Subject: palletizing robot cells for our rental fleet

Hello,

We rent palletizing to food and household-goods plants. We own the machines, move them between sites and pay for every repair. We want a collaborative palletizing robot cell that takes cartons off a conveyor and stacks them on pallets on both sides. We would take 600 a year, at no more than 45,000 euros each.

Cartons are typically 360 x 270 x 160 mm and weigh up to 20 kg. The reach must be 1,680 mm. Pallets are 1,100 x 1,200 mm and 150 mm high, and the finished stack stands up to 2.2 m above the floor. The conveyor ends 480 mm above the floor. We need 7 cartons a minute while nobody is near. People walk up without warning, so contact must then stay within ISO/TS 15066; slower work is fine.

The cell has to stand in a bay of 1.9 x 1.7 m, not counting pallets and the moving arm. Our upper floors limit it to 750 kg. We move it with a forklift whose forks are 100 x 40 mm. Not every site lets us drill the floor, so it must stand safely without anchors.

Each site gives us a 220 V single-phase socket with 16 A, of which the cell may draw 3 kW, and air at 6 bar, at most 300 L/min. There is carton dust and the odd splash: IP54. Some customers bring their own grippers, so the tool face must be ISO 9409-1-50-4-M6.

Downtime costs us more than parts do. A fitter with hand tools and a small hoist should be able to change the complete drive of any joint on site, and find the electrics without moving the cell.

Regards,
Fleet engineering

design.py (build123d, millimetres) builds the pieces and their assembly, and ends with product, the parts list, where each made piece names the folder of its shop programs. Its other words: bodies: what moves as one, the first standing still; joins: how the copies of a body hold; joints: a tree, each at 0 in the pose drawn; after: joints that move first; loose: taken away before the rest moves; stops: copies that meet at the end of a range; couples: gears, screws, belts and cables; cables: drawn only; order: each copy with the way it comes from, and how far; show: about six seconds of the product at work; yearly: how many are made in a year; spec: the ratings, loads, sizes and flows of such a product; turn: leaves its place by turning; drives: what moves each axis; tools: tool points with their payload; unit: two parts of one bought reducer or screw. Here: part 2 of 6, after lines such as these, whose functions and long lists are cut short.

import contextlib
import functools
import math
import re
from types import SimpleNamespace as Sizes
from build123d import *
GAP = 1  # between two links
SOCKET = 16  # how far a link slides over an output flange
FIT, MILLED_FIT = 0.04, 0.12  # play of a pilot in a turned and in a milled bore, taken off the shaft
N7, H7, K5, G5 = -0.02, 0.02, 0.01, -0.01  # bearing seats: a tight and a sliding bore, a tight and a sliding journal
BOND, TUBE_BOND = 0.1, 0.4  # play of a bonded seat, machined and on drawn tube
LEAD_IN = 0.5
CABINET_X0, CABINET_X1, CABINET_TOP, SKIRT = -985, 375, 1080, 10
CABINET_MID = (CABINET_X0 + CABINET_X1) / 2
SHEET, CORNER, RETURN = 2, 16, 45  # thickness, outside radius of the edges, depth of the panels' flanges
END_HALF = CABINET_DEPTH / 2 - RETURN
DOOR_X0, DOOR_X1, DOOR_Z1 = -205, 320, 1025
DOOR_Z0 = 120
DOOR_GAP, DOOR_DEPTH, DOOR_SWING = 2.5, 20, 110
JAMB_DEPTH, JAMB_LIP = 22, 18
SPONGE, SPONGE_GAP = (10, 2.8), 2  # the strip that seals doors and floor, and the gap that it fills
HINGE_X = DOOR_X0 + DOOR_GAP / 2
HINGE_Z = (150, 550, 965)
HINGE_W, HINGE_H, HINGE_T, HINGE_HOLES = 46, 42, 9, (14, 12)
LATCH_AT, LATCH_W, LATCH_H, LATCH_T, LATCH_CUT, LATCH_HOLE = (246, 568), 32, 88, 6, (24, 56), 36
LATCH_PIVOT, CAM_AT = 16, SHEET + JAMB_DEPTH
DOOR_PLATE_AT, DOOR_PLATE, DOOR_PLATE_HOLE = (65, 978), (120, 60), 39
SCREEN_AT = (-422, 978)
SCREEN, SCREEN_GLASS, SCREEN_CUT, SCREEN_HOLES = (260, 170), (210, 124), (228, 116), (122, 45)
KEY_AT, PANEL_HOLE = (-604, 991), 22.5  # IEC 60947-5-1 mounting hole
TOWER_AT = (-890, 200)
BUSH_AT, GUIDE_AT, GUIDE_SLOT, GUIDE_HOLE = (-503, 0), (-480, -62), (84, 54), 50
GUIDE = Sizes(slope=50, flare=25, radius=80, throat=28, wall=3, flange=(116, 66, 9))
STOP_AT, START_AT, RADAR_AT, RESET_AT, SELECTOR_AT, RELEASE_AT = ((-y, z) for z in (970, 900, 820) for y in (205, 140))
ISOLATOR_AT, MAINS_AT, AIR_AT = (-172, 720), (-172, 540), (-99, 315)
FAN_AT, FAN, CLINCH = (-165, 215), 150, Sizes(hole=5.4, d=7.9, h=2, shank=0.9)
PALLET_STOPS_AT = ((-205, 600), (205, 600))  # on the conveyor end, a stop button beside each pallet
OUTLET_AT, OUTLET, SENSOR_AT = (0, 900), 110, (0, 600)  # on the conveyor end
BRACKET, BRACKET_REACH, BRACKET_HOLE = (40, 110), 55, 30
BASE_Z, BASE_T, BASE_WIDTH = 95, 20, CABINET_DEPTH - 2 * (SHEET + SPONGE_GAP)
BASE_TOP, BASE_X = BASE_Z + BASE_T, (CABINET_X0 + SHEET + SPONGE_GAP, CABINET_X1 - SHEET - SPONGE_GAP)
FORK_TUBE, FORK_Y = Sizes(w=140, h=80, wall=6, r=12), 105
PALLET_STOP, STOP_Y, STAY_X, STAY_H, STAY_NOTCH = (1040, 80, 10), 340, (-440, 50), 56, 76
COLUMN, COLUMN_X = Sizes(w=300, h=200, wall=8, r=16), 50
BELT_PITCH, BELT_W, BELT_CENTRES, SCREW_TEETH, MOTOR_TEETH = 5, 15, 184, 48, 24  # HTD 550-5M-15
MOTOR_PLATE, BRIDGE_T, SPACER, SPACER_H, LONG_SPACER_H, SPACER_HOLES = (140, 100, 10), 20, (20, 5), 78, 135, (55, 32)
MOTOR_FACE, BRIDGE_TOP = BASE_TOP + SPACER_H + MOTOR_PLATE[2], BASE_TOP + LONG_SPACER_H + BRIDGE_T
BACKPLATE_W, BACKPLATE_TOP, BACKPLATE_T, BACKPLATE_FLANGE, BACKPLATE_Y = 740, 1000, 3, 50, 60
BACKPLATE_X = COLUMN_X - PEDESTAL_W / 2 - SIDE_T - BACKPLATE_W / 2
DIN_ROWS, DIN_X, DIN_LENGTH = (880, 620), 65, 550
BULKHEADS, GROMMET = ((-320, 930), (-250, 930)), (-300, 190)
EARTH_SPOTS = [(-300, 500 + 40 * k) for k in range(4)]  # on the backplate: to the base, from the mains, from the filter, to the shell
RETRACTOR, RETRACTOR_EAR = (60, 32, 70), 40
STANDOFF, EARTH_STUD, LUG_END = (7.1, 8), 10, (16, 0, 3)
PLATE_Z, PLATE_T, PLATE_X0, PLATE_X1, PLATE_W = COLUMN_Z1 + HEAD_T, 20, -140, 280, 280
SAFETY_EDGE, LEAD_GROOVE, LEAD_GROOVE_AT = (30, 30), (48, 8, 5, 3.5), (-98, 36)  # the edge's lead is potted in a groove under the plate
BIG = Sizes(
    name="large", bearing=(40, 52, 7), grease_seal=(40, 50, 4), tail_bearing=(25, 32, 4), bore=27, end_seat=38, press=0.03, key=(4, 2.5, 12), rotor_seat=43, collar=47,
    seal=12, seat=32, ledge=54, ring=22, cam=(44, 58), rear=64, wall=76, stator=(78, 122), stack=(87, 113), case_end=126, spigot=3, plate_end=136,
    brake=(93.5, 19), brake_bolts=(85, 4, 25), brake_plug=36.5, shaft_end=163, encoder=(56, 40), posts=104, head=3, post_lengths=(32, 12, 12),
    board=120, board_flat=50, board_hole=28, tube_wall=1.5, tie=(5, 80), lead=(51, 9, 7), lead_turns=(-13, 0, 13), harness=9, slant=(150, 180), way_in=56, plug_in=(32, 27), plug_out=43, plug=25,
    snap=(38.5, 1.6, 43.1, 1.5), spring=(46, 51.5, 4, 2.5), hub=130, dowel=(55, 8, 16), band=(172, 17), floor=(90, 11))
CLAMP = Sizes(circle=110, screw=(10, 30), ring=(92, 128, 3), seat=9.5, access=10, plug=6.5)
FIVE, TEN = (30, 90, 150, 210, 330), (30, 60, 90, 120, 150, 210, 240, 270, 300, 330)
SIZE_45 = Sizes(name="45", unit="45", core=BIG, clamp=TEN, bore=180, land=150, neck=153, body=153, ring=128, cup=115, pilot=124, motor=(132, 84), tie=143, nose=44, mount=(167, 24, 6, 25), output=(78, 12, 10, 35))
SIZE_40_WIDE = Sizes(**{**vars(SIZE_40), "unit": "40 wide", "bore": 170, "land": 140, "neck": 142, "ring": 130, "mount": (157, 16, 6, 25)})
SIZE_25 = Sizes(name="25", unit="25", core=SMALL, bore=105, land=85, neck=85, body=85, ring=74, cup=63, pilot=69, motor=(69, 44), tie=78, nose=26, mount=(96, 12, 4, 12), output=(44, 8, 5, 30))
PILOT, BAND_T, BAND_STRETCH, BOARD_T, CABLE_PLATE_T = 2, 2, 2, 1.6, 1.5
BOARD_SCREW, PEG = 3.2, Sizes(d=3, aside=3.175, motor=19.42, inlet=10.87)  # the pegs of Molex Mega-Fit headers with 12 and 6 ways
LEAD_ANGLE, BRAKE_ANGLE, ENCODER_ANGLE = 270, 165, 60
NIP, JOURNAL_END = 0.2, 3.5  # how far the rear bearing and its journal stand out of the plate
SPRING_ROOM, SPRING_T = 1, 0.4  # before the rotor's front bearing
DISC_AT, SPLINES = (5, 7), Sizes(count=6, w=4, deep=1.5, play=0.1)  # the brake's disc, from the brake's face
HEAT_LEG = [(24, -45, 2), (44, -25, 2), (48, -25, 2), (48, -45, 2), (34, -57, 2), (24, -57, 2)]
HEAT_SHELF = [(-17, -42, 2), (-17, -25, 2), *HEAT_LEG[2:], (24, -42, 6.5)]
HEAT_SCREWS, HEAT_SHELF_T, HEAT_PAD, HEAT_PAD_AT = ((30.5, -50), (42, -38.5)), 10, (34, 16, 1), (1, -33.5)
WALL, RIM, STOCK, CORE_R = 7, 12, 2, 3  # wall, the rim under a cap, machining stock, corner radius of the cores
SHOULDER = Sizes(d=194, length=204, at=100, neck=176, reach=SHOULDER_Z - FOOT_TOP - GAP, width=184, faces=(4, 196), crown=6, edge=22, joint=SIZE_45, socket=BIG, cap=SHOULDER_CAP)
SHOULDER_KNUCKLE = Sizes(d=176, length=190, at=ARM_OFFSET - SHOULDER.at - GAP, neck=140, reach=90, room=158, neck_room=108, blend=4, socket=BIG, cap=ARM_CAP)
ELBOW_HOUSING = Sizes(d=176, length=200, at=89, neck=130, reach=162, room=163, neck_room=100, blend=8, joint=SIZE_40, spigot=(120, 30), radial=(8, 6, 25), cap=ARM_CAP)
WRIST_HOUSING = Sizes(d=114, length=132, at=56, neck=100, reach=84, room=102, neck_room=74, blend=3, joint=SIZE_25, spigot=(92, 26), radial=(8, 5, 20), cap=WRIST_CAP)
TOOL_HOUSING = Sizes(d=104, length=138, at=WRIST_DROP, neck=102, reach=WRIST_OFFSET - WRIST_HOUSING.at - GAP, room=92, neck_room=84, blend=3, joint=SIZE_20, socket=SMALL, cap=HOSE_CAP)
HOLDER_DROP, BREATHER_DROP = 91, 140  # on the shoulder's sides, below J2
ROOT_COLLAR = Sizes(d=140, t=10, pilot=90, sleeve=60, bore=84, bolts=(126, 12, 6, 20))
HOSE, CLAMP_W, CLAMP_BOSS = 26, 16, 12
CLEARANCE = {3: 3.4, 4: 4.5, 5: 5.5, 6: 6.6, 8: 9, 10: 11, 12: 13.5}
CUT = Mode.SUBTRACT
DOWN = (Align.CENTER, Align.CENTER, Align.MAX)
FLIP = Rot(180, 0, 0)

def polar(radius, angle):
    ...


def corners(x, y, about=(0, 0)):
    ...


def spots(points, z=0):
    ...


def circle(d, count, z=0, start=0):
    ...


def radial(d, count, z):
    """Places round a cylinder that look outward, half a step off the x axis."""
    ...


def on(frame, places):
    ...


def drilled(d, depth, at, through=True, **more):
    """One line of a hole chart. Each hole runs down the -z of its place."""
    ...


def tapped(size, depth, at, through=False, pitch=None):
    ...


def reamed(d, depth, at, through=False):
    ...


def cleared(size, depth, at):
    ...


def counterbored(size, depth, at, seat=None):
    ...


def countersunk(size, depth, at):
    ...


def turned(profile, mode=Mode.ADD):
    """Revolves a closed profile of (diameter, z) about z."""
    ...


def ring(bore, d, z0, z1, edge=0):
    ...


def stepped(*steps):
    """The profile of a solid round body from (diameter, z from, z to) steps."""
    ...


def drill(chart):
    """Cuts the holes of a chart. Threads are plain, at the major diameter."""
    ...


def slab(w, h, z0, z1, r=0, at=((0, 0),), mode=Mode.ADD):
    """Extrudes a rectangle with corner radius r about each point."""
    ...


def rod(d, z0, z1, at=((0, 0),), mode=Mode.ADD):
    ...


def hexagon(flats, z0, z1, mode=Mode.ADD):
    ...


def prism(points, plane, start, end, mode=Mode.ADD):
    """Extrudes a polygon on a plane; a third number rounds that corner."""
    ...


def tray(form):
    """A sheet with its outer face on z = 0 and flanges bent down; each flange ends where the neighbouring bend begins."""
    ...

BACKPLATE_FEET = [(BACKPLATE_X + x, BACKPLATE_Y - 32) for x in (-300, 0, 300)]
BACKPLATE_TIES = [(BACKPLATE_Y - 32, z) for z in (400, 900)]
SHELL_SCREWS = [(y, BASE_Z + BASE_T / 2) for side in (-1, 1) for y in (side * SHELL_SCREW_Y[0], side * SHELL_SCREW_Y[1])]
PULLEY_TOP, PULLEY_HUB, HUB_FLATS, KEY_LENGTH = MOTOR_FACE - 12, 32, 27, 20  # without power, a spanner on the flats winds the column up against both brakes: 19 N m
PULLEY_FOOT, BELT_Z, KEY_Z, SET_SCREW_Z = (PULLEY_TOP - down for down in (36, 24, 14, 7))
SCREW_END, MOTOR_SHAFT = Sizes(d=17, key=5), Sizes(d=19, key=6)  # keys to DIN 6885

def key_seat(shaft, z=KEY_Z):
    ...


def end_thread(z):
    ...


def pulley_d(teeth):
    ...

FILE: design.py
def make_pulley(teeth, shaft):
    d, low, high = pulley_d(teeth), BELT_Z - 10, BELT_Z + 10
    with BuildPart() as pulley:
        with BuildSketch(Plane.XY.offset(low)):
            Circle(d / 2)
            with PolarLocations(d / 2 - 0.55, teeth):
                Circle(1.6, mode=CUT)
        extrude(amount=high - low)
        rod(d + 7, PULLEY_FOOT, low)
        rod(d + 7, high, high + 2)
        rod(PULLEY_HUB, high, PULLEY_TOP)
        slab(PULLEY_HUB, PULLEY_HUB, high + 2, PULLEY_TOP, at=[(0, k * (HUB_FLATS + PULLEY_HUB) / 2) for k in (-1, 1)], mode=CUT)
        rod(shaft.d, PULLEY_FOOT, PULLEY_TOP, mode=CUT)
        slab(shaft.key - 0.4, shaft.key, PULLEY_FOOT, PULLEY_TOP, at=[(shaft.d / 2, 0)], mode=CUT)
        drill([PULLEY_SET_SCREW])
    return pulley.part


PULLEY_SET_SCREW = tapped(5, 9, [Pos(-PULLEY_HUB / 2, 0, SET_SCREW_Z) * Rot(0, -90, 0)], True)


def make_belt():
    """Drawn without its teeth"""
    big, small = pulley_d(SCREW_TEETH) / 2, pulley_d(MOTOR_TEETH) / 2
    lean = math.degrees(math.asin((big - small) / BELT_CENTRES))
    with BuildPart() as belt:
        for back, mode in ((1.8, Mode.ADD), (0, CUT)):
            (ax, ay), (bx, by) = polar(big + back, -lean), polar(small + back, -lean)
            with BuildSketch(Plane.XY.offset(-BELT_W / 2)):
                with BuildLine():
                    ThreePointArc((ax, ay), (0, big + back), (-ax, ay))
                    Line((-ax, ay), (-bx, by - BELT_CENTRES))
                    ThreePointArc((-bx, by - BELT_CENTRES), (0, -BELT_CENTRES - small - back), (bx, by - BELT_CENTRES))
                    Line((bx, by - BELT_CENTRES), (ax, ay))
                make_face()
            extrude(amount=BELT_W, dir=(0, 0, 1), mode=mode)
    return belt.part


def make_spacer(high):
    with BuildPart() as spacer:
        turned(ring(SPACER[0] - 2 * SPACER[1], SPACER[0], 0, high))
    return spacer.part


MOTOR = Sizes(w=80, length=190, pilot=70, circle=90, flange=10)  # 80 frame servo flange
MOTOR_PLATE_HOLES = [tapped(6, MOTOR_PLATE[2], circle(MOTOR.circle, 4, MOTOR_PLATE[2], 45), True)]
MOTOR_SCREWS = cleared(6, MOTOR.flange, circle(MOTOR.circle, 4, MOTOR.flange, 45))


def make_motor_plate():
    with BuildPart() as plate:
        slab(MOTOR_PLATE[0], MOTOR_PLATE[1], 0, MOTOR_PLATE[2], 8)
        rod(MOTOR.pilot + 0.4, 0, MOTOR_PLATE[2], mode=CUT)
        with BuildSketch():  # slots to tension the belt
            with Locations(*corners(*SPACER_HOLES)):
                SlotOverall(15, CLEARANCE[8], rotation=90)
        extrude(amount=MOTOR_PLATE[2], mode=CUT)
        drill(MOTOR_PLATE_HOLES)
    return plate.part


def make_lift_motor():
    with BuildPart() as motor:
        slab(MOTOR.w, MOTOR.w, 0, MOTOR.length - 30, 5)
        slab(30, 30, MOTOR.flange, MOTOR.length, 7, corners(MOTOR.w / 2, MOTOR.w / 2), CUT)
        rod(70, MOTOR.length - 30, MOTOR.length)
        rod(MOTOR.pilot, -3, 0)
        with Locations((-MOTOR.w / 2 - 6, 0, 120), (-MOTOR.w / 2 - 2, 0, 172)):
            Box(22, 26, 22)
        turned(stepped((MOTOR_SHAFT.d + 0.06, -3, 20), (44.06, 20, 110), (15.06, 110, 150)), CUT)
        drill([MOTOR_SCREWS])
    return motor.part


def make_lift_motor_shaft():
    with BuildPart() as shaft:
        turned(stepped((MOTOR_SHAFT.d, PULLEY_FOOT, MOTOR_FACE + 20.03), (44, MOTOR_FACE + 20.03, MOTOR_FACE + 109.97), (15, MOTOR_FACE + 109.97, MOTOR_FACE + 148)))
        key_seat(MOTOR_SHAFT)
        drill([end_thread(PULLEY_FOOT)])
    return shaft.part


# ================================================================ cabinet; each panel lies with its outer face on z = 0
LONG_PANEL = Sizes(x=(CABINET_X0, CABINET_X1), y=(SKIRT, CABINET_TOP), t=SHEET, r=CORNER - SHEET, flanges=(RETURN, RETURN, 0, RETURN))
TOP_PANEL = Sizes(x=(CABINET_X0, CABINET_X1), y=(-END_HALF, END_HALF), t=SHEET, r=CORNER - SHEET, flanges=(RETURN, RETURN, 0, 0))
DOOR = Sizes(x=(DOOR_X0 + DOOR_GAP, DOOR_X1 - DOOR_GAP), y=(DOOR_Z0 + DOOR_GAP, DOOR_Z1 - DOOR_GAP), t=SHEET, r=SHEET, flanges=(DOOR_DEPTH,) * 4)
JAMB = Sizes(x=(0, JAMB_LIP), y=(0, DOOR_Z1 - DOOR_Z0), t=SHEET, r=SHEET, flanges=(JAMB_DEPTH, 0, 0, 0))
LINTEL = Sizes(x=(0, JAMB_LIP), y=(0, DOOR_X1 - DOOR_X0 - 2 * (JAMB_LIP - SHEET)), t=SHEET, r=SHEET, flanges=(JAMB_DEPTH, 0, 0, 0))
DOOR_MIDDLE = ((DOOR_X0 + DOOR_X1) / 2, (DOOR_Z0 + DOOR_Z1) / 2)


def hinge_spots(side):
    return [(HINGE_X + side * HINGE_HOLES[0], z + k * HINGE_HOLES[1]) for z in HINGE_Z for k in (-1, 1)]


def long_panel(stays):
    tray(LONG_PANEL)
    slab(STAY_NOTCH, 2 * (BASE_Z - 5), -SHEET, 0, 4, [(x, 0) for x in stays], CUT)
    slab(DOOR_X1 - DOOR_X0, DOOR_Z1 - DOOR_Z0, -SHEET, 0, 2, [DOOR_MIDDLE], CUT)
    rod(CLEARANCE[5], -SHEET, 0, hinge_spots(-1), CUT)


def make_front_panel():
    with BuildPart() as panel:
        long_panel(STAY_X)
        slab(*SCREEN_CUT, -SHEET, 0, 2, [SCREEN_AT], CUT)
        rod(CLEARANCE[4], -SHEET, 0, corners(*SCREEN_HOLES, SCREEN_AT), CUT)
        rod(PANEL_HOLE, -SHEET, 0, [KEY_AT], CUT)
    return panel.part


def make_rear_panel():
    """Its door opens on the electrics"""
    with BuildPart() as panel:
        long_panel([2 * CABINET_MID - x for x in STAY_X])
    return panel.part


GUIDE_SPOTS = [(GUIDE_AT[0] + k * GUIDE_HOLE, GUIDE_AT[1]) for k in (-1, 1)]


def make_top_panel():
    with BuildPart() as panel:
        tray(TOP_PANEL)
        slab(COLUMN.w + 8, COLUMN.h + 8, -SHEET, 0, COLUMN.r + 4, [(COLUMN_X, 0)], CUT)
        rod(PANEL_HOLE, -SHEET, 0, [TOWER_AT], CUT)
        rod(32.5, -SHEET, 0, [BUSH_AT], CUT)
        slab(*GUIDE_SLOT, -SHEET, 0, 12, [GUIDE_AT], CUT)
        rod(CLEARANCE[4], -SHEET, 0, GUIDE_SPOTS, CUT)
    return panel.part


def end_panel(vent_at, vent):
    """Each lower corner is cut away for a fork tube, and for a hand at the castor's wheel beside it."""
    top, notch = CABINET_TOP - RETURN, FORK_Y - FORK_TUBE.w / 2 - 2
    slab(2 * END_HALF, top - SKIRT, -SHEET, 0, at=[(0, (top + SKIRT) / 2)])
    slab(2 * (END_HALF - notch), 2 * (BASE_Z + 2), -SHEET, 0, 4, [(-END_HALF, 0), (END_HALF, 0)], CUT)
    rod(CLEARANCE[6], -SHEET, 0, SHELL_SCREWS, CUT)
    slab(vent - 28, vent - 28, -SHEET, 0, 2, [vent_at], CUT)


def vent_spots(size, at=(0, 0)):
    return corners(size / 2 - 7, size / 2 - 7, at)


CONTROL_END_HOLES = [drilled(CLINCH.hole, SHEET, spots(vent_spots(FAN, FAN_AT)))]


def make_control_end():
    with BuildPart() as panel:
        end_panel(FAN_AT, FAN)
        drill(CONTROL_END_HOLES)
        rod(PANEL_HOLE, -SHEET, 0, [STOP_AT, START_AT, RESET_AT, SELECTOR_AT, RELEASE_AT, ISOLATOR_AT], CUT)
        rod(20.5, -SHEET, 0, [MAINS_AT, AIR_AT], CUT)
        rod(12.5, -SHEET, 0, [RADAR_AT], CUT)
    return panel.part


BRACKET_SPOTS = [(0, k * BRACKET_HOLE) for k in (0.3, 1.3)]
SENSOR_GLAND_AT = (SENSOR_AT[0] + 50, SENSOR_AT[1] + 40)


def make_conveyor_end():
    with BuildPart() as panel:
        end_panel(OUTLET_AT, OUTLET)
        rod(CLEARANCE[4], -SHEET, 0, vent_spots(OUTLET, OUTLET_AT), CUT)
        rod(PANEL_HOLE, -SHEET, 0, PALLET_STOPS_AT, CUT)
        rod(CLEARANCE[5], -SHEET, 0, [(SENSOR_AT[0] + x, SENSOR_AT[1] + y) for x, y in BRACKET_SPOTS], CUT)
        rod(12.5, -SHEET, 0, [SENSOR_GLAND_AT], CUT)
    return panel.part


def make_ball_corner():
    """Welded in and dressed: an eighth of a ball, with a leg along -z."""
    with BuildPart() as corner:
        with BuildSketch(Plane.XZ):
            Circle(CORNER)
            Circle(CORNER - SHEET, mode=CUT)
            Rectangle(CORNER, CORNER, align=Align.MIN, mode=Mode.INTERSECT)
            with Locations((CORNER, 0)):
                Rectangle(SHEET, RETURN - CORNER, align=Align.MAX)
        revolve(axis=Axis.Z, revolution_arc=90)
    return corner.part


DOOR_PLATE_SPOTS = [(DOOR_PLATE_AT[0] + k * DOOR_PLATE_HOLE, DOOR_PLATE_AT[1]) for k in (-1, 1)]
LATCH_SPOTS = [(0, k * LATCH_HOLE) for k in (-1, 1)]


def make_door():
    with BuildPart() as door:
        tray(DOOR)
        rod(CLEARANCE[5], -SHEET, 0, hinge_spots(1), CUT)
        slab(*LATCH_CUT, -SHEET, 0, 2, [LATCH_AT], CUT)
        rod(CLEARANCE[4], -SHEET, 0, DOOR_PLATE_SPOTS + [(LATCH_AT[0] + x, LATCH_AT[1] + y) for x, y in LATCH_SPOTS], CUT)
    return door.part


def make_door_jamb():
    with BuildPart() as jamb:
        tray(JAMB)
    return jamb.part


def make_door_lintel():
    with BuildPart() as lintel:
        tray(LINTEL)
    return lintel.part


def make_door_seal():
    w, h = DOOR_X1 - DOOR_X0 - 4, DOOR_Z1 - DOOR_Z0 - 4
    with BuildPart() as seal:
        slab(w, h, 0, SPONGE[1])
        slab(w - 2 * SPONGE[0], h - 2 * SPONGE[0], 0, SPONGE[1], mode=CUT)
    return seal.part


def make_door_plate():
    with BuildPart() as plate:
        slab(*DOOR_PLATE, 0, SHEET, 4)
        rod(CLEARANCE[4], 0, SHEET, [(-DOOR_PLATE_HOLE, 0), (DOOR_PLATE_HOLE, 0)], CUT)
    return plate.part


def hinge_holes(side):
    return [tapped(5, 8.5, on(FLIP, spots([(side * HINGE_HOLES[0], k * HINGE_HOLES[1]) for k in (-1, 1)])), True)]


def make_hinge_leaf(side):
    """side -1: on the cabinet, with the pin and the stop; side 1: on the door."""
    knuckle, middle = 6, 8
    with BuildPart() as leaf:
        slab(HINGE_W / 2 - 1.5, HINGE_H, 0, HINGE_T, 3, [(side * (HINGE_W / 4 + 0.75), 0)])
        with Locations(Pos(0, 0, HINGE_T) * Rot(90, 0, 0)):
            Cylinder(knuckle + 0.3, HINGE_H, mode=CUT)
            if side > 0:
                Cylinder(knuckle, 2 * middle)
                with Locations((knuckle - 1, -2, 0)):
                    Box(6, 4, 2 * middle)
                Cylinder(2.53, HINGE_H, mode=CUT)
            else:
                with Locations(*[(0, 0, k * (HINGE_H / 4 + middle / 2 + 0.05)) for k in (-1, 1)]):
                    Cylinder(knuckle, HINGE_H / 2 - middle - 0.1)
                    with Locations((1 - knuckle, -2, 0)):
                        Box(6, 4, HINGE_H / 2 - middle - 0.1)
                Cylinder(2.5, HINGE_H)
        if side < 0:
            stop = [polar(knuckle + 1, DOOR_SWING), polar(11, DOOR_SWING), (-12, -1), (-knuckle - 2, -1), polar(knuckle + 2, 145)]
            prism([(x, z + HINGE_T) for x, z in stop], Plane.XZ, -5, 5)
        drill(hinge_holes(side))
    return leaf.part


LATCH_HOLES = [tapped(4, 5, on(FLIP, spots(LATCH_SPOTS)), True)]


def make_latch():
    with BuildPart() as latch:
        slab(LATCH_W, LATCH_H, 0, LATCH_T, 4)
        slab(LATCH_CUT[0] - 1, LATCH_CUT[1] - 1, 1 - CAM_AT, 0, 2)
        slab(LATCH_W - 10, LATCH_H - 12, LATCH_T - 0.8, LATCH_T, 2, mode=CUT)
        rod(12.1, -CAM_AT, LATCH_T, [(0, LATCH_PIVOT)], CUT)
        rod(16.1, 0, LATCH_T, [(0, LATCH_PIVOT)], CUT)
        drill(LATCH_HOLES)
    return latch.part


LATCH_BARREL_HOLE = [tapped(5, 12, [Pos(0, 0, -CAM_AT - 2.5) * FLIP])]


def make_latch_barrel():
    with BuildPart() as barrel:
        turned(stepped((15, -CAM_AT, 0.9 - CAM_AT), (12, 0.9 - CAM_AT, 0), (16, 0, LATCH_T - 1)))
        slab(7, 7, -CAM_AT - 2.5, -CAM_AT)
        slab(2, 9, 0.5, LATCH_T, mode=CUT)
        drill(LATCH_BARREL_HOLE)
    return barrel.part


def make_latch_cam():
    reach = DOOR_X1 - LATCH_AT[0] - 6
    with BuildPart() as cam:
        slab(reach + 9, 18, -3, 0, 6, [((reach - 9) / 2, 0)])
        for side in (-1, 1):  # ramps that draw the door onto its seal
            prism([(side * 3, 0), (side * 9, -2), (side * 9, 0)], Plane.YZ, 20, reach, CUT)
        prism([(reach - 6, 0), (reach, -2), (reach, 0)], Plane.XZ, -9, 9, CUT)
        slab(7.1, 7.1, -3, 0, mode=CUT)
    return cam.part


SCREEN_T, SCREEN_BED = 7, [size + 3 for size in SCREEN_GLASS]
SCREEN_THREADS = [tapped(4, 5, on(FLIP, spots(corners(*SCREEN_HOLES))), True)]


def make_screen():
    with BuildPart() as screen:
        slab(*SCREEN, 0, SCREEN_T, 12)
        chamfer(screen.faces().sort_by(Axis.Z)[-1].edges(), 1.5)
        slab(*SCREEN_BED, SCREEN_T - 4, SCREEN_T, 3.5, mode=CUT)
        slab(SCREEN_CUT[0] - 2, SCREEN_CUT[1] - 2, -38, 0, 3)
        drill(SCREEN_THREADS)
    return screen.part


def make_screen_seal():
    """The glass presses its bed from 1.25 to 1."""
    with BuildPart() as seal:
        slab(*SCREEN_BED, SCREEN_T - 4.25, SCREEN_T - 1.5, 3.5)
        slab(*SCREEN_GLASS, SCREEN_T - 3, SCREEN_T, 2, mode=CUT)
        slab(*[size - 8 for size in SCREEN_GLASS], 0, SCREEN_T, 2, mode=CUT)
    return seal.part


def make_screen_glass():
    with BuildPart() as glass:
        slab(*SCREEN_GLASS, SCREEN_T - 3, SCREEN_T - 1.5, 2)
    return glass.part


def switch_body(depth):
    """The M22 neck of a panel switch, and its contact block."""
    rod(22, -14, 0)
    slab(15, 15, -depth, -14, 1)


def make_key_switch():
    with BuildPart() as switch:
        turned([(0, 0), (58, 0), (58, 3, 1.5), (32, 3), (29, 12), (20, 12), (20, 10), (0, 10)])
        slab(2.5, 20, 10, 32, 1)
        switch_body(50)
    return switch.part


def make_stop_button():
    with BuildPart() as button:
        turned([(0, 0), (30, 0), (30, 5), (22, 5), (22, 10), (40, 12), (40, 20, 3), (0, 22)])
        switch_body(55)
    return button.part


def make_push_button():
    with BuildPart() as button:
        turned([(0, 0), (29, 0), (29, 11, 1), (23, 11), (23, 9), (0, 9)])
        switch_body(45)
    return button.part


def make_isolator():
    with BuildPart() as isolator:
        slab(64, 64, 0, 8, 5)
        rod(52, 8, 20)
        slab(10, 56, 20, 36, 4)
        switch_body(55)
    return isolator.part


def make_tower_foot():
    with BuildPart() as foot:
        turned([(0, -14), (22, -14), (22, 0), (50, 0), (50, 4), (26, 6), (26, 25), (46, 25), (46, 77, 2), (0, 77)])
    return foot.part


def make_tower_pole():
    with BuildPart() as pole:
        turned(ring(22, 26, 77, 220))
    return pole.part


def make_tower_head():
    with BuildPart() as head:
        turned([(0, 220), (42, 220, 2), (42, 260), (0, 260)])
    return head.part


def make_tower_lens():
    with BuildPart() as lens:
        turned([(38, 260), (42, 260), (42, 356, 2), (0, 356), (0, 353), (38, 353)])
    return lens.part


VENT_T = 9
FAN_SCREWS, OUTLET_THREADS = cleared(4, VENT_T, spots(vent_spots(FAN), VENT_T)), tapped(4, 7, on(FLIP, spots(vent_spots(OUTLET))), True)


def make_vent(size, depth, holes):
    """A louvred filter housing; the deep one holds the fan, and is screwed on from outside."""
    with BuildPart() as vent:
        slab(size, size, 0, VENT_T, 5)
        slab(size - 30, size - 30, -depth, 0, 3)
        rod(size - 36, -depth, 3, mode=CUT)
        slab(size - 32, 6, 3, VENT_T, at=[(0, 11 * k) for k in range(-((size - 40) // 22), (size - 40) // 22 + 1)], mode=CUT)
        if depth > 20:
            rod(44, -depth, -10)
            for blade in range(7):
                with Locations(Rot(0, 0, blade * 360 / 7) * Pos(size / 4, 0, -depth / 2 - 5) * Rot(40, 0, 0)):
                    Box(size / 2 - 36, 26, 1.5)
        drill([holes])
    return vent.part


def make_clinch_nut():
    with BuildPart() as nut:
        turned(stepped((CLINCH.hole, -CLINCH.shank, 0), (CLINCH.d, 0, CLINCH.h)))
        rod(4, -CLINCH.shank, CLINCH.h, mode=CUT)
    return nut.part


def make_gland(thread, bore, d, high, stem=10):
    """A gland, bush or conduit fitting: its shoulder is on z = 0."""
    with BuildPart() as gland:
        hexagon(d, 0, 6)
        turned([(0, -stem), (thread, -stem), (thread, 0), (d - 1, 0), (d - 1, high, 2), (0, high)])
        rod(bore, -stem, high, mode=CUT)
    return gland.part


def make_hose_bush():
    """Its polymer liner opens like a trumpet at both ends, so that the hose slides over no edge."""
    bore, d, high = HOSE, 42, 30
    with BuildPart() as bush:
        add(make_gland(32, bore, d, high))
        with BuildSketch(Plane.XZ):
            with BuildLine():
                TangentArc((bore / 2, 6), (d / 2 - 2.5, high), tangent=(0, 1))
                TangentArc((bore / 2, 0), (bore / 2 + 1.5, -10), tangent=(0, -1))
                Line((bore / 2, 0), (bore / 2, 6))
                Polyline((d / 2 - 2.5, high), (0, high), (0, -10), (bore / 2 + 1.5, -10))
            make_face()
        revolve(axis=Axis.Z, mode=CUT)
    return bush.part


def make_hose_retractor():
    """A spring reel, whose cord pulls the hose's loop back down"""
    with BuildPart() as reel:
        slab(2 * RETRACTOR_EAR + 16, RETRACTOR[1], 0, 3, 4)
        half = RETRACTOR[0] / 2
        prism([(-half, 0), (half, 0), (half, RETRACTOR[2], 25), (-half, RETRACTOR[2], 25)], Plane.XZ, -RETRACTOR[1] / 2, RETRACTOR[1] / 2)
        rod(CLEARANCE[5], 0, 3, [(-RETRACTOR_EAR, 0), (RETRACTOR_EAR, 0)], CUT)
    return reel.part


GUIDE_THREADS = [tapped(4, 7, on(FLIP, spots([(-GUIDE_HOLE, 0), (GUIDE_HOLE, 0)])), True)]


def trumpet(wall):
    """The guide's bore, grown by wall."""
    radial, half = polar(GUIDE.radius, GUIDE.flare)
    throat = GUIDE.throat / 2 + wall
    mouth = throat + GUIDE.radius - radial
    with BuildPart() as bore:
        with BuildSketch(Plane.XZ):
            with BuildLine():
                ThreePointArc((mouth, -half), (throat, 0), (mouth, half))
                Polyline((mouth, half), (0, half), (0, -half), (mouth, -half))
            make_face()
        revolve(axis=Axis.Z)
    return bore.part


def make_hose_guide():
    with BuildPart() as guide:
        slab(*GUIDE.flange[:2], 0, GUIDE.flange[2], 12)
        with Locations(Rot(0, 90 - GUIDE.slope, 0)):
            add(trumpet(GUIDE.wall))
            add(trumpet(0), mode=CUT)
        drill(GUIDE_THREADS)
    return guide.part


def make_column_wiper():
    with BuildPart() as wiper:
        slab(COLUMN.w + 40, COLUMN.h + 40, 0, 5, COLUMN.r + 20)
        slab(COLUMN.w - 1, COLUMN.h - 1, 0, 5, COLUMN.r - 0.5, mode=CUT)
    return wiper.part


def plate_outline(inset=0):
    x0, x1, half = PLATE_X0 + inset, PLATE_X1 - inset, PLATE_W / 2 - inset
    return [(x0, -half, 60 - inset), (x1, -half, max(10 - inset, 2)), (x1, half, max(10 - inset, 2)), (x0, half, 60 - inset)]


def make_safety_edge():
    """A hollow profile that trips after 4 and gives 15 more. It is drawn solid"""
    with BuildPart() as edge:
        prism(plate_outline(), Plane.XY, -SAFETY_EDGE[1], 0)
        prism(plate_outline(SAFETY_EDGE[0]), Plane.XY, -SAFETY_EDGE[1], 0, CUT)
        fillet(edge.faces().sort_by(Axis.Z)[0].outer_wire().edges(), 4)
    return edge.part


SENSOR_BRACKET = Sizes(x=(-BRACKET[0] / 2, BRACKET[0] / 2), y=(-BRACKET[1] / 2, BRACKET[1] / 2), t=SHEET, r=SHEET, flanges=(0, 0, BRACKET_REACH, 0))
PHOTO_EYE, PHOTO_EYE_OUT = (14, 32, 22), 34
PHOTO_EYE_SPOTS = [Pos(0, -BRACKET[1] / 2, -PHOTO_EYE_OUT + k * 11) * Rot(90, 0, 0) for k in (-1, 1)]


def make_sensor_bracket():
    with BuildPart() as bracket:
        tray(SENSOR_BRACKET)
        rod(CLEARANCE[5], -SHEET, 0, BRACKET_SPOTS, CUT)
        drill([cleared(3, SHEET, PHOTO_EYE_SPOTS)])
    return bracket.part


PHOTO_EYE_THREADS = [tapped(3, 8, on(FLIP, spots([(0, -11), (0, 11)])), True)]


def make_photo_eye():
    with BuildPart() as eye:
        slab(*PHOTO_EYE[:2], 0, PHOTO_EYE[2], 2)
        drill(PHOTO_EYE_THREADS)
    return eye.part


# ================================================================ electrics
BACKPLATE = Sizes(x=(-BACKPLATE_W / 2, BACKPLATE_W / 2), y=(BASE_TOP, BACKPLATE_TOP), t=BACKPLATE_T, r=BACKPLATE_T, flanges=(BACKPLATE_FLANGE, BACKPLATE_FLANGE, BACKPLATE_FLANGE, 0))
# On the rails: row, x, (width, height, depth). Screwed on: (x, y), (width, height, depth).
RAIL_UNITS = {
    "Breaker": (0, 305, (36, 85, 72)), "Logic supply": (0, 235, (63, 125, 114)), "Safety controller": (0, 160, (45, 100, 114)),
    "IO coupler": (0, 60, (100, 100, 70)), "Motion controller": (0, -80, (140, 100, 92)),
    "Mains filter": (1, 305, (50, 110, 80)), "Contactor": (1, 235, (45, 78, 86)), "Safety relay": (1, 134, (22.5, 100, 114)),
    "Brake chopper": (1, 80, (60, 110, 100)), "Terminal strip": (1, -60, (180, 60, 48)), "Trunk breaker": (1, -178, (36, 90, 80))}
SECOND_CONTACTOR_X = 180
PLATE_UNITS = {"Drive supply": ((110, 340), (278, 178, 64)), "Lift drive": ((-110, 340), (60, 170, 150)),
               "Braking resistor": ((-220, 340), (60, 215, 30)), "Air regulator": ((320, 300), (54, 170, 70)), "Release unit": ((60, 178), (170, 56, 100))}
DIN_SCREWS = [(x, 0) for x in (-255, 0, 255)]


def unit_spots(size):
    return [(x, k * (size[1] / 2 + 9)) for k in (-1, 1) for x in ((-size[0] / 2 + 15, size[0] / 2 - 15) if size[0] > 100 else (0,))]


STANDOFF_SPOTS = ([(DIN_X + x, row) for row in DIN_ROWS for x, _ in DIN_SCREWS]
                  + [(at[0] + x, at[1] + y) for at, size in PLATE_UNITS.values() for x, y in unit_spots(size)] + EARTH_SPOTS)
BACKPLATE_HOLES = [drilled(STANDOFF[0], BACKPLATE_T, spots(STANDOFF_SPOTS))]
BACKPLATE_SCREWS = cleared(8, BACKPLATE_T, [Pos(BACKPLATE_X - x, BASE_TOP + BACKPLATE_T, y - BACKPLATE_Y) * Rot(-90, 0, 0) for x, y in BACKPLATE_FEET]
                           + [Pos(BACKPLATE_T - BACKPLATE_W / 2, z, y - BACKPLATE_Y) * Rot(0, 90, 0) for y, z in BACKPLATE_TIES])


def make_backplate():
    with BuildPart() as plate:
        tray(BACKPLATE)
        rod(25.5, -BACKPLATE_T, 0, BULKHEADS, CUT)
        rod(50, -BACKPLATE_T, 0, [GROMMET], CUT)
        drill(BACKPLATE_HOLES + [BACKPLATE_SCREWS])
    return plate.part


def make_earth_lug():
    with BuildPart() as lug:
        slab(20, 10, 0, 1, 4, [(4, 0)])
        slab(8, 6, 0, 5.5, 1, [(12, 0)])
        rod(CLEARANCE[5], 0, 1, mode=CUT)
    return lug.part


def make_earth_stud():
    """Welded on, and capped while the steel is coated; the lug lies on its bare flange."""
    with BuildPart() as stud:
        turned([(0, 0), (14, 0), (14, 1), (5, 1), (5, EARTH_STUD, 0.5), (0, EARTH_STUD)])
    return stud.part


def make_grommet():
    with BuildPart() as grommet:
        turned([(42, 2, 1), (56, 2, 1), (56, 0), (50, 0), (50, -BACKPLATE_T), (56, -BACKPLATE_T), (56, -BACKPLATE_T - 2, 1), (42, -BACKPLATE_T - 2, 1)])
    return grommet.part


def make_din_rail():
    """EN 60715, 35 x 7.5"""
    half = [(13.5, 0), (13.5, 6.5), (17.5, 6.5), (17.5, 7.5), (12.5, 7.5), (12.5, 1)]
    with BuildPart() as rail:
        prism(half + [(-y, z) for y, z in half[::-1]], Plane.YZ, -DIN_LENGTH / 2, DIN_LENGTH / 2)
        rod(CLEARANCE[5], 0, 1, DIN_SCREWS, CUT)
    return rail.part


def make_rail_unit(w, h, d):
    """A housing that clips over the rail, with a row of terminals on each shoulder."""
    half = [(21, 4), (h / 2, 4), (h / 2, 0.7 * d), (h / 2 - 16, 0.7 * d), (h / 2 - 16, d)]
    clip = [(16, 7.5), (16, 22), (17.5, 22), (17.5, 6.5), (16.9, 6.5), (17.9, 4), (19, 4), (19, 22), (21, 22)]
    ways = min(int(w // 12), 10)
    with BuildPart() as unit:
        prism(clip + half + [(-y, z) for y, z in (clip + half)[::-1]], Plane.YZ, -w / 2, w / 2)
        rod(5, 0.7 * d - 5, 0.7 * d, [(w * ((k + 0.5) / ways - 0.5), j * (h / 2 - 8)) for k in range(ways) for j in (-1, 1)], CUT)
    return unit.part


def make_plate_unit(w, h, d):
    """A ribbed case on a mounting flange."""
    ribs = int(w // 24)
    with BuildPart() as unit:
        slab(w, h + 36, 0, 2, 3)
        slab(w, h, 2, d, 3)
        slab(6, h - 30, d - 4, d, at=[(w * ((k + 0.5) / ribs - 0.5), 0) for k in range(ribs)], mode=CUT)
        rod(CLEARANCE[5], 0, 2, unit_spots((w, h)), CUT)
    return unit.part


def make_air_regulator():
    w, h, d = PLATE_UNITS["Air regulator"][1]
    with BuildPart() as regulator:
        slab(30, h + 36, 0, 2, 3)
        slab(w, 44, 2, d, 4, [(0, 15)])
        with Locations(Pos(0, 0, d / 2 + 4) * Rot(-90, 0, 0)):
            add(turned([(0, -h / 2), (20, -h / 2), (44, 15 - h / 2), (44, 0), (38, 37), (38, h / 2 - 10, 3), (0, h / 2 - 10)], Mode.PRIVATE))
        rod(40, d, d + 16, [(0, 15)])
        rod(CLEARANCE[5], 0, 2, unit_spots((w, h)), CUT)
    return regulator.part


# ================================================================ joint cartridges; the joint face is z = 0 and the output looks along +z
def mount_holes(size):
    """In the reducer's flange."""
    d, count, thread, _ = size.mount
    front = size.core.seal + 2
    return counterbored(thread, size.core.seat - front, circle(d, count, -front, 180 / count))


def output_threads(size):
    d, count, thread, _ = size.output
    return [tapped(thread, size.core.ring - 2, circle(d, count, -size.core.seal - 1), True)]


def tie_spots(size, depth):
    return on(FLIP, circle(size.tie, 6, depth, 30))


def tie_threads(size):
    return [tapped(size.core.tie[0], 10, tie_spots(size, size.core.rear), True)]


def roller_race(size, play):
    """The crossed rollers, drawn as a rib of the inner ring."""
    middle = size.core.seal + 2 + size.core.ring / 2
    return [(size.ring + play, -middle + 3), (size.ring + 6 + play, -middle), (size.ring + play, -middle - 3)]

def make_circular_spline(size):
    core, front = size.core, size.core.seal + 2
    with BuildPart() as spline:
        turned([(size.bore - MILLED_FIT, -front, LEAD_IN), (size.ring + 0.06, -front), *roller_race(size, 0.06), (size.ring + 0.06, -front - core.ring), (size.cup + 5, -front - core.ring),
                (size.cup + 5, -core.cam[0]), (size.cup + 0.2, -core.cam[0]), (size.cup + 0.2, PILOT - core.rear), (size.pilot, PILOT - core.rear), (size.pilot, -core.rear),
                (size.body, -core.rear, LEAD_IN), *[(size.body, -core.cam[0]), (size.neck, -core.cam[0], LEAD_IN)] * (size.neck > size.body), (size.neck, -core.seat),
                (size.bore - MILLED_FIT, -core.seat, LEAD_IN)])
        drill([mount_holes(size), *tie_threads(size)])
    return spline.part


def make_flexspline(size):
    """With the inner ring of the crossed roller bearing, which is the output."""
    core, face = size.core, size.core.seal + 1
    way, back = core.tail_bearing[0] + 4, face + core.ring
    with BuildPart() as spline:
        turned([(size.nose, -face), (size.ring, -face, LEAD_IN), *roller_race(size, 0), (size.ring, -back), (size.cup, -back), (size.cup, -core.cam[1] - 1),
                (size.cup - 2, -core.cam[1] - 1), (size.cup - 2, -back - 1), (way, -back - 1), (way, -face - PILOT - 1), (size.nose, -face - PILOT - 1)])
        drill(output_threads(size))
    return spline.part


def make_wave_generator(size):
    core = size.core
    with BuildPart() as cam:
        turned(ring(core.end_seat, size.cup - 2.1, -core.cam[1], -core.cam[0], LEAD_IN))
        turned(ring(0.78 * size.cup, 0.88 * size.cup, -core.cam[1], 2 - core.cam[1]), CUT)
        slab(2 * (core.key[0] - core.key[1] + 0.2), core.key[0], -core.cam[1], -core.cam[0], at=[(core.end_seat / 2, 0)], mode=CUT)
    return cam.part


def output_flange_profile(size):
    face, top, tube = -size.core.seal - 1, GAP + SOCKET, size.core.tail_bearing[0] + BOND
    land, hub = size.land - MILLED_FIT, size.core.hub - MILLED_FIT
    return [(tube, face - PILOT, LEAD_IN), (size.nose - FIT, face - PILOT, LEAD_IN), (size.nose - FIT, face), (land, face, LEAD_IN), *[(land, 0, 1), (hub, 0)] * (land > hub), (hub, top, 1),
            (tube - 2, top, 1), (tube - 2, top - 3), (tube, top - 3)]


def clamp_spots(angles):
    return [polar(CLAMP.circle / 2, angle) for angle in angles]


def output_flange_holes(size):
    core, top = size.core, GAP + SOCKET
    (d, count, thread, _), (at, pin, long) = size.output, core.dowel
    if core is BIG:
        link = tapped(CLAMP.screw[0], 20, spots([(x, -y) for x, y in clamp_spots(size.clamp)], top))
    else:
        ways, screw, length = core.radial
        link = tapped(screw, length - (core.band[0] - core.hub) / 2 + 2, radial(core.hub, ways, GAP + SOCKET / 2))
    return [counterbored(thread, top + core.seal + 1, circle(d, count, top)), link, reamed(pin, 0.625 * long, spots([(at, 0)], top))]


CLAMP_RING_HOLES = [cleared(CLAMP.screw[0], CLAMP.ring[2], circle(CLAMP.circle, 12, CLAMP.ring[2]))]


def make_clamp_ring():
    """Spreads the load of the link's screws over the casting."""
    with BuildPart() as washer:
        turned(ring(*CLAMP.ring[:2], 0, CLAMP.ring[2]))
        drill(CLAMP_RING_HOLES)
    return washer.part


def make_output_flange(size):
    with BuildPart() as flange:
        turned(output_flange_profile(size))
        drill(output_flange_holes(size))
    return flange.part


def motor_case_profile(size):
    core, d = size.core, size.motor[0] + BOND
    seat = core.wall - core.bearing[2] - SPRING_ROOM
    return [(core.grease_seal[1], PILOT - core.rear, LEAD_IN), (size.pilot - FIT, PILOT - core.rear, LEAD_IN), (size.pilot - FIT, -core.rear), (size.body, -core.rear, LEAD_IN),
            (size.body, -core.case_end, LEAD_IN), (d, -core.case_end, LEAD_IN), (d, -core.stack[0]), (d - 3, -core.stack[0]), (d - 3, -core.wall),
            (core.bearing[1] + H7, -core.wall, LEAD_IN), (core.bearing[1] + H7, -seat), (core.grease_seal[1], -seat)]


def motor_case_holes(size):
    return [cleared(size.core.tie[0], size.core.case_end - size.core.rear, tie_spots(size, size.core.case_end))]


def make_motor_case(size):
    with BuildPart() as case:
        turned(motor_case_profile(size))
        drill(motor_case_holes(size))
    return case.part


def make_stator(size):
    core, (d, bore) = size.core, size.motor
    with BuildPart() as stator:
        turned(ring(bore, d, -core.stack[1], -core.stack[0], 0.3))
        turned(ring(bore + 3, d - 4, -core.stator[1], -core.stator[0], 2))
    return stator.part


def make_rotor(size):
    core = size.core
    with BuildPart() as rotor:
        turned(ring(core.rotor_seat + BOND / 2, size.motor[1] - 1.2, -core.stack[1] - 1, 1 - core.stack[0], LEAD_IN))
    return rotor.part


def brake_at(core):
    return core.plate_end + NIP


def rotor_shaft_profile(core):
    journal, rear, collar, tail = core.bearing[0] + K5, brake_at(core) - core.bearing[2], core.stack[0] - 1, core.shaft_end - core.tail_bearing[2]
    end = core.plate_end + JOURNAL_END
    return [(core.bore, -core.cam[0], LEAD_IN), (core.end_seat + core.press, -core.cam[0], LEAD_IN), (core.end_seat + core.press, -core.cam[1]), (journal, -core.cam[1]), (journal, -core.wall),
            (core.rotor_seat, -core.wall), (core.rotor_seat, -core.wall - 2), (core.collar, -core.wall - 2, 0.3), (core.collar, -collar), (core.rotor_seat, -collar),
            (core.rotor_seat, -rear, 0.3), (journal, -rear), (journal, -end), (core.end_seat - FIT, -end), (core.end_seat - FIT, -core.shaft_end, 0.3),
            (core.tail_bearing[1] + N7, -core.shaft_end, 0.3), (core.tail_bearing[1] + N7, -tail), (core.bore, -tail)]


def key_floor(core):
    """The floor of the keyseat for the wave generator, with x along the shaft."""
    return Plane((core.end_seat / 2 - core.key[1], 0, -sum(core.cam) / 2), x_dir=(0, 0, 1), z_dir=(1, 0, 0))


def make_cam_key(core):
    with BuildPart() as key:
        with BuildSketch():
            SlotOverall(core.key[2], core.key[0])
        extrude(amount=core.key[0])
    return key.part


def make_rotor_shaft(core):
    with BuildPart() as shaft:
        turned(rotor_shaft_profile(core))
        turned(ring(core.snap[0], core.collar, -brake_at(core) - core.snap[1], -brake_at(core)), CUT)
        with BuildSketch(key_floor(core)):
            SlotOverall(core.key[2], core.key[0])
        extrude(amount=core.key[0], mode=CUT)
    return shaft.part


def bearing_plate_profile(size):
    core, spigot = size.core, size.motor[0] + BOND - FIT
    face, lip = core.case_end - core.spigot, core.bearing[1] - 4
    floor = brake_at(core) - core.bearing[2]
    return [(lip, -face, LEAD_IN), (spigot, -face, LEAD_IN), (spigot, -core.case_end), (size.body, -core.case_end, LEAD_IN), (size.body, -core.plate_end, LEAD_IN),
            (core.bearing[1] + H7, -core.plate_end, 0.3), (core.bearing[1] + H7, -floor), (lip, -floor)]


def lead_spots(core):
    return [polar(core.lead[0], LEAD_ANGLE + turn) for turn in core.lead_turns]


def post_spots(core, depth):
    return on(FLIP, circle(core.posts, 3, depth))


def bearing_plate_holes(size):
    core, t = size.core, size.core.plate_end - size.core.case_end + size.core.spigot
    return [cleared(core.tie[0], core.plate_end - core.case_end, tie_spots(size, core.plate_end)),
            tapped(core.brake_bolts[1], t, on(FLIP, circle(core.brake_bolts[0], 3, core.plate_end)), True),
            tapped(3, 6.8, post_spots(core, core.plate_end)) if core is BIG else tapped(3, t - core.spigot * (size.motor[0] < core.posts), post_spots(core, core.plate_end), True),
            drilled(core.lead[1], t, [Pos(x, y, -core.plate_end) * FLIP for x, y in lead_spots(core)]),
            *[tapped(4, 6.8, [Pos(x, y, -core.plate_end) * FLIP for x, y in HEAT_SCREWS])] * (core is BIG)]


def make_bearing_plate(size):
    with BuildPart() as plate:
        turned(bearing_plate_profile(size))
        drill(bearing_plate_holes(size))
    return plate.part


def make_lead_sleeve(core):
    """Lines a hole of the bearing plate for a motor lead."""
    with BuildPart() as sleeve:
        turned(ring(core.lead[2] + 0.2, core.lead[1] - BOND, 0, core.plate_end - core.case_end + core.spigot))
    return sleeve.part


def brake_screws(core):
    return cleared(core.brake_bolts[1], core.brake[1], on(FLIP, circle(core.brake_bolts[0], 3, brake_at(core) + core.brake[1])))


def disc_d(core):
    return core.brake_bolts[0] - core.brake_bolts[1] - 3


def make_brake(core):
    """Back plate, armature and coil; springs clamp the disc until the coil is fed."""
    face = brake_at(core)
    with BuildPart() as brake:
        turned(ring(core.bearing[0] + 6, core.brake[0], -face - core.brake[1], -face, LEAD_IN))
        rod(disc_d(core) + 0.6, -face - DISC_AT[1] - 0.1, -face - DISC_AT[0] + 0.1, mode=CUT)
        drill([brake_screws(core)])
    return brake.part


def splined(core, play, z0, z1, mode=Mode.ADD):
    """The outline of the brake's hub, grown by play."""
    r = (core.bearing[0] + 5 + play) / 2
    with BuildSketch(Plane.XY.offset(z0)) as outline:
        Circle(r)
        with PolarLocations(r, SPLINES.count):
            Rectangle(2 * SPLINES.deep, SPLINES.w - play, mode=CUT)
    extrude(outline.sketch, z1 - z0, mode=mode)


def make_brake_hub(core):
    ends = -core.plate_end - core.brake[1] - 1, -core.plate_end - JOURNAL_END
    with BuildPart() as hub:
        splined(core, 0, *ends)
        rod(core.end_seat, *ends, mode=CUT)
    return hub.part


def make_brake_disc(core):
    faces = [-brake_at(core) - depth for depth in DISC_AT[::-1]]
    with BuildPart() as disc:
        rod(disc_d(core), *faces)
        splined(core, SPLINES.play, *faces, CUT)
    return disc.part


def head_at(core):
    return core.plate_end + core.post_lengths[0]


def board_at(core):
    return head_at(core) + core.head + core.post_lengths[1]


HEAT_TOP = board_at(BIG) - HEAT_PAD[2]
HEAT_BRIDGE_HOLES = [counterbored(4, HEAT_TOP - BIG.plate_end, [Pos(x, y, -HEAT_TOP) * FLIP for x, y in HEAT_SCREWS], 6.5)]


def make_heat_bridge():
    with BuildPart() as bridge:
        prism(HEAT_SHELF, Plane.XY, -HEAT_TOP, HEAT_SHELF_T - HEAT_TOP)
        prism(HEAT_LEG, Plane.XY, HEAT_SHELF_T - HEAT_TOP, -BIG.plate_end)
        drill(HEAT_BRIDGE_HOLES)
    return bridge.part


def make_heat_pad():
    """The board presses it from 1.25 to 1."""
    with BuildPart() as pad:
        slab(*HEAT_PAD[:2], 0, 1.25 * HEAT_PAD[2], 1)
    return pad.part


def make_motor_ring(core):
    hub, face = core.plate_end + core.brake[1] + 1, head_at(core) - 0.8
    with BuildPart() as magnet:
        turned([(core.end_seat, -hub), (core.encoder[0], -hub), (core.encoder[0], -face), (core.encoder[1] + 2, -face), (core.encoder[1] + 2, -core.shaft_end), (core.end_seat, -core.shaft_end)])
    return magnet.part


def make_output_ring(core):
    with BuildPart() as magnet:
        turned(ring(core.tail_bearing[0] + FIT, core.encoder[1], 0.8 - head_at(core), -core.shaft_end - 0.5))
    return magnet.part


def spider(core, d, bore, t):
    """A ring with an arm to each of the three posts."""
    with BuildSketch() as outline:
        Circle(d / 2)
        with PolarLocations(core.posts / 4, 3):
            SlotCenterToCenter(core.posts / 2, 9)
        Circle(bore / 2, mode=CUT)
        with PolarLocations(core.posts / 2, 3):
            Circle(CLEARANCE[3] / 2, mode=CUT)
    extrude(outline.sketch, t)


def make_encoder_head(core):
    with BuildPart() as head:
        spider(core, core.encoder[0] + 2, core.board_hole, core.head)
    return head.part


def make_cable_plate(core):
    with BuildPart() as plate:
        spider(core, core.board_hole + 14, core.board_hole, CABLE_PLATE_T)
        slab(4, 2.5, 0, CABLE_PLATE_T, 1, [(core.board_hole / 2 + 10, 0)], CUT)  # for a cable tie
    return plate.part


def cable_tube_length(core):
    return GAP + SOCKET - 3 + head_at(core) + core.head


def make_cable_tube(core):
    d = core.tail_bearing[0]
    with BuildPart() as tube:
        turned(ring(d - 2 * core.tube_wall, d + G5, 0, cable_tube_length(core)))
    return tube.part


def make_drive_board(core):
    """The flat lets the harness pass."""
    with BuildPart() as board:
        with BuildSketch():
            Circle(core.board / 2)
            with Locations((0, -core.board_flat)):
                Rectangle(core.board, core.board, align=(Align.CENTER, Align.MAX), mode=CUT)
            Circle(core.board_hole / 2, mode=CUT)
            with PolarLocations(core.posts / 2, 3):
                Circle(BOARD_SCREW / 2, mode=CUT)
            if core is BIG:
                with Locations(*[at for k in (-1, 1) for at in ((k * PEG.motor, core.lead[0] - PEG.aside), (core.plug_in[0] + PEG.aside, k * PEG.inlet - core.plug_in[1]))]):
                    Circle(PEG.d / 2, mode=CUT)
        extrude(amount=BOARD_T)
    return board.part


def make_band(core):
    """Stretched over the mouth of a link, and over the radial screws of the small joints."""
    d, width = core.band
    with BuildPart() as band:
        turned(ring(d - BAND_STRETCH, d + 2 * BAND_T, -width, 0))
    return band.part


# ================================================================ the faces that links share; each lies on z = 0 of its frame, with the metal below
def seat_profile(size):
    """Takes a cartridge: the bore for seal and reducer, and the way through the ledge."""
    return [(0, 0), (size.bore + 2 * LEAD_IN, 0), (size.bore, -LEAD_IN), (size.bore, -size.core.seat), (size.neck + 2, -size.core.seat), (size.neck + 2, -size.core.ledge), (0, -size.core.ledge)]


def seat_holes(size):
    (d, count, thread, length), flange = size.mount, mount_holes(size)
    return [tapped(thread, length - (flange.depth - flange.seat) + 2, circle(d, count, -size.core.seat, 180 / count))]


def socket_profile(core):
    return [(0, 0), (core.hub + 2 * LEAD_IN, 0), (core.hub, -LEAD_IN), (core.hub, -SOCKET), (0, -SOCKET)]


def socket_holes(size, frame=Location(), through=True):
    """For the link's screws, and for the dowel."""
    core, (at, pin, long) = size.core, size.core.dowel
    if core is BIG:
        screws = cleared(CLAMP.screw[0], core.floor[1], on(frame, spots(clamp_spots(size.clamp), -SOCKET)))
    else:
        screws = countersunk(core.radial[1], (core.band[0] - core.hub) / 2 + 1, on(frame, radial(core.band[0], core.radial[0], -SOCKET / 2)))
    return [screws, reamed(pin, core.floor[1] if through else long / 2, on(frame, spots([(at, 0)], -SOCKET)), through)]


def far_wall(housing, radius, uphill=0):
    """Where the axes of the link's screws leave the housing: z looks outward and x downhill."""
    return on(neck_of(housing), [Pos(x, y, -housing.reach - math.sqrt(radius ** 2 - max(abs(x) - uphill, 0) ** 2)) * FLIP * Rot(0, 0, 180 * (x < -1)) for x, y in clamp_spots(FIVE)])


def access_holes(housing, radius):
    """A straight driver reaches the link's screws through them"""
    return drilled(CLAMP.access, 16, far_wall(housing, radius, CLAMP.access / 2))


def make_access_plug(slope):
    """Set in with sealant, and trimmed flush."""
    with BuildPart() as plug:
        rod(CLAMP.access - BOND, -2 * CLAMP.access, CLAMP.access)
        split(bisect_by=Plane(Pos(0, 0, -0.3) * Rot(0, slope, 0)), keep=Keep.BOTTOM)
        split(bisect_by=Plane(Pos(0, 0, -CLAMP.plug) * Rot(0, slope, 0)), keep=Keep.TOP)
    return plug.part


def cut_round(profile, frame=Location()):
    with Locations(frame):
        add(turned(profile, Mode.PRIVATE), mode=CUT)


def cut_socket(size, frame=Location()):
    core = size.core
    cut_round(socket_profile(core), frame)
    cut_round(ring(core.band[0], core.band[0] + 12, -core.band[1], 0), frame)
    if core is BIG:
        cut_round(stepped((CLAMP.ring[1] + 2, -SOCKET - CLAMP.seat, -SOCKET - core.floor[1] - 1)), frame)
    drill(socket_holes(size, frame))


def spigot_holes(housing):
    (d, length), (count, screw, _) = housing.spigot, housing.radial
    return [tapped(screw, (d - housing.neck_room) / 2 + 1, on(neck_of(housing), radial(d, count, -length / 2)), True)]


def cut_spigot(housing):
    d, length = housing.spigot[0] - MILLED_FIT, housing.spigot[1]
    cut_round([(d - 2 * LEAD_IN, 0), (d + 16, 0), (d + 16, -length), (d, -length), (d, -LEAD_IN)], neck_of(housing))
    drill(spigot_holes(housing))


def cap_spots(cap):
    x, y = polar(cap.circle / 2, 45)
    return corners(x + cap.stretch / 2, y)


def cap_holes(housing):
    thread, length = housing.cap.screw
    return [tapped(thread, length - 2, on(cap_end_of(housing), spots(cap_spots(housing.cap))))]


def neck_of(housing):
    return Pos(0, housing.reach, -housing.at) * Rot(-90, 0, 0)


def cap_end_of(housing):
    return Pos(0, 0, -housing.length) * FLIP


def oval(d, stretch, z=0):
    with BuildSketch(Plane.XY.offset(z)) as outline:
        SlotCenterToCenter(stretch, d) if stretch else Circle(d / 2)
    return outline.sketch


# ================================================================ cast housings: a skin, the room that the core leaves, and the machined faces
def tee_skin(housing):
    taper = ((housing.d - housing.cap.d) / 2,) if housing.cap.d < housing.d else ()
    with BuildPart() as skin:
        turned([(0, 0), (housing.d, 0), (housing.d, -housing.length, *taper), (0, -housing.length)])
        with Locations(neck_of(housing) * Pos(0, 0, 10)):
            Cylinder(housing.neck / 2, housing.reach + 10, align=DOWN)
        fillet(skin.edges().filter_by(GeomType.BSPLINE), housing.blend)
        split(bisect_by=Plane(neck_of(housing)), keep=Keep.BOTTOM)
    return skin.part


def cored(profile, mode=Mode.ADD):
    """Revolves a core's profile of (diameter, z); a third number rounds that corner."""
    with BuildSketch(Plane.XZ) as section:
        Polygon(*[(d / 2, z) for d, z, *_ in profile], align=None)
        for d, z, r in (corner for corner in profile if len(corner) > 2):
            fillet(section.vertices().sort_by_distance((d / 2, z, 0))[0], r)
    return revolve(section.sketch, Axis.Z, mode=mode)


def seat_room(size):
    return [(size.bore - 2 * STOCK, 0), (size.bore - 2 * STOCK, STOCK - size.core.seat, CORE_R), (size.body + 2 - 2 * STOCK, STOCK - size.core.seat), (size.body + 2 - 2 * STOCK, -size.core.ledge)]


def socket_room(core):
    floor = -SOCKET - core.floor[1]
    return [(core.hub - 2 * STOCK, 0), (core.hub - 2 * STOCK, STOCK - SOCKET, CORE_R), (core.floor[0], STOCK - SOCKET), (core.floor[0], floor)]


def tee_room(housing, mouth, neck):
    """mouth and neck: the cored profiles from those two faces inward."""
    back, step = RIM - housing.length, [(housing.neck_room, neck[-1][1], CORE_R)] * (housing.neck_room > neck[-1][0])
    with BuildPart() as room:
        with Locations(neck_of(housing)):
            add(cored([(0, 0), *neck, *step, (housing.neck_room, -housing.reach), (0, -housing.reach)], Mode.PRIVATE))
        rod(housing.d, mouth[-1][1], 0, mode=CUT)
        cored([(0, 0), *mouth, (housing.room, mouth[-1][1], CORE_R), (housing.room, back + 14, 2 * CORE_R), (housing.cap.opening, back), (housing.cap.opening, -housing.length), (0, -housing.length)])
    return room.part


def shoulder_block(inset, bottom):
    """A crowned box with a round top."""
    s, half = SHOULDER, SHOULDER.width / 2 - inset
    back, front = -s.faces[0] - inset, inset - s.faces[1]
    with BuildSketch(Plane.XZ) as plan:
        with BuildLine():
            TangentArc((0, back), (half, back - s.crown), tangent=(1, 0))
            Line((half, back - s.crown), (half, front + s.crown))
            TangentArc((0, front), (half, front + s.crown), tangent=(1, 0))
            Line((0, front), (0, back))
        make_face()
        fillet(plan.vertices().group_by(Axis.X)[-1], s.edge - inset)
    revolve(plan.sketch, Axis.Z, -180)
    extrude(plan.sketch + mirror(plan.sketch, Plane.YZ, mode=Mode.PRIVATE), bottom, dir=(0, 1, 0))


@functools.cache
def shoulder_skin():
    s, cap = SHOULDER, SHOULDER.cap
    with BuildPart() as skin:
        shoulder_block(0, s.reach - s.socket.band[1])
        turned([(0, 0), (s.d, 0), (s.d, -s.joint.core.seat - 4), (s.neck, -s.joint.core.ledge), (0, -s.joint.core.ledge)])
        extrude(oval(cap.d + 4, cap.stretch, -s.length), 40)
        with Locations(neck_of(s)):
            Cylinder(s.neck / 2, 40, align=DOWN)
    return skin.part


@functools.cache
def shoulder_room():
    s, cap = SHOULDER, SHOULDER.cap
    with BuildPart() as room:
        shoulder_block(WALL, s.reach - SOCKET - s.socket.floor[1])
        fillet(room.faces().sort_by(Axis.Y)[-1].edges(), CORE_R)
        rod(s.d, -s.joint.core.ledge, 0, mode=CUT)
        slab(s.width, 100, -s.joint.core.ledge, 0, mode=CUT)
        cored([(0, 0), *seat_room(s.joint), (0, -s.joint.core.ledge)])
        extrude(oval(cap.d + 4, cap.stretch, -s.length), RIM + 6, mode=CUT)
        extrude(oval(cap.opening, cap.stretch, -s.length), 40)
        with Locations(neck_of(s)):
            add(cored([(0, 0), *socket_room(s.socket), (0, -SOCKET - s.socket.floor[1])], Mode.PRIVATE))
    return room.part


SHOULDER_HOLDER = Pos(-SHOULDER.width / 2, HOLDER_DROP, -SHOULDER.at) * Rot(0, -90, 0)
SHOULDER_BREATHER = Pos(SHOULDER.width / 2, BREATHER_DROP, -SHOULDER.at) * Rot(0, 90, 0)
SHOULDER_SIDE_HOLES = [tapped(6, WALL, [SHOULDER_HOLDER], True), tapped(12, WALL, [SHOULDER_BREATHER], True, 1.5), access_holes(SHOULDER, SHOULDER.width / 2)]


def make_shoulder_housing():
    with BuildPart() as housing:
        add(shoulder_skin())
        add(shoulder_room(), mode=CUT)
        cut_round(seat_profile(SHOULDER.joint))
        cut_socket(SIZE_40_WIDE, neck_of(SHOULDER))
        drill(seat_holes(SHOULDER.joint) + cap_holes(SHOULDER) + SHOULDER_SIDE_HOLES)
    return housing.part


def shoulder_knuckle_room():
    return tee_room(SHOULDER_KNUCKLE, socket_room(SHOULDER_KNUCKLE.socket), [(ROOT_COLLAR.pilot - 2 * STOCK, 0), (ROOT_COLLAR.pilot - 2 * STOCK, -RIM)])


ROOT_PAD_HOLES = [tapped(ROOT_COLLAR.bolts[2], 17, on(neck_of(SHOULDER_KNUCKLE), circle(*ROOT_COLLAR.bolts[:2], 0, 15)))]


def make_shoulder_knuckle():
    with BuildPart() as knuckle:
        add(tee_skin(SHOULDER_KNUCKLE))
        add(shoulder_knuckle_room(), mode=CUT)
        cut_socket(SIZE_45)
        cut_round(stepped((ROOT_COLLAR.pilot, 0, -RIM)), neck_of(SHOULDER_KNUCKLE))
        drill(ROOT_PAD_HOLES + cap_holes(SHOULDER_KNUCKLE))
    return knuckle.part


def drive_housing_room(housing):
    neck = socket_room(housing.socket) if hasattr(housing, "socket") else [(housing.neck_room, 0)]
    return tee_room(housing, seat_room(housing.joint), neck)


def drive_housing(housing):
    add(tee_skin(housing))
    add(drive_housing_room(housing), mode=CUT)
    cut_round(seat_profile(housing.joint))
    drill(seat_holes(housing.joint) + cap_holes(housing))


def make_elbow_housing():
    with BuildPart() as housing:
        drive_housing(ELBOW_HOUSING)
        cut_spigot(ELBOW_HOUSING)
    return housing.part


def make_wrist_housing():
    with BuildPart() as housing:
        drive_housing(WRIST_HOUSING)
        cut_spigot(WRIST_HOUSING)
    return housing.part


def make_tool_housing():
    with BuildPart() as housing:
        drive_housing(TOOL_HOUSING)
        cut_socket(SIZE_25, neck_of(TOOL_HOUSING))
    return housing.part


CONE_PAD_T = 14
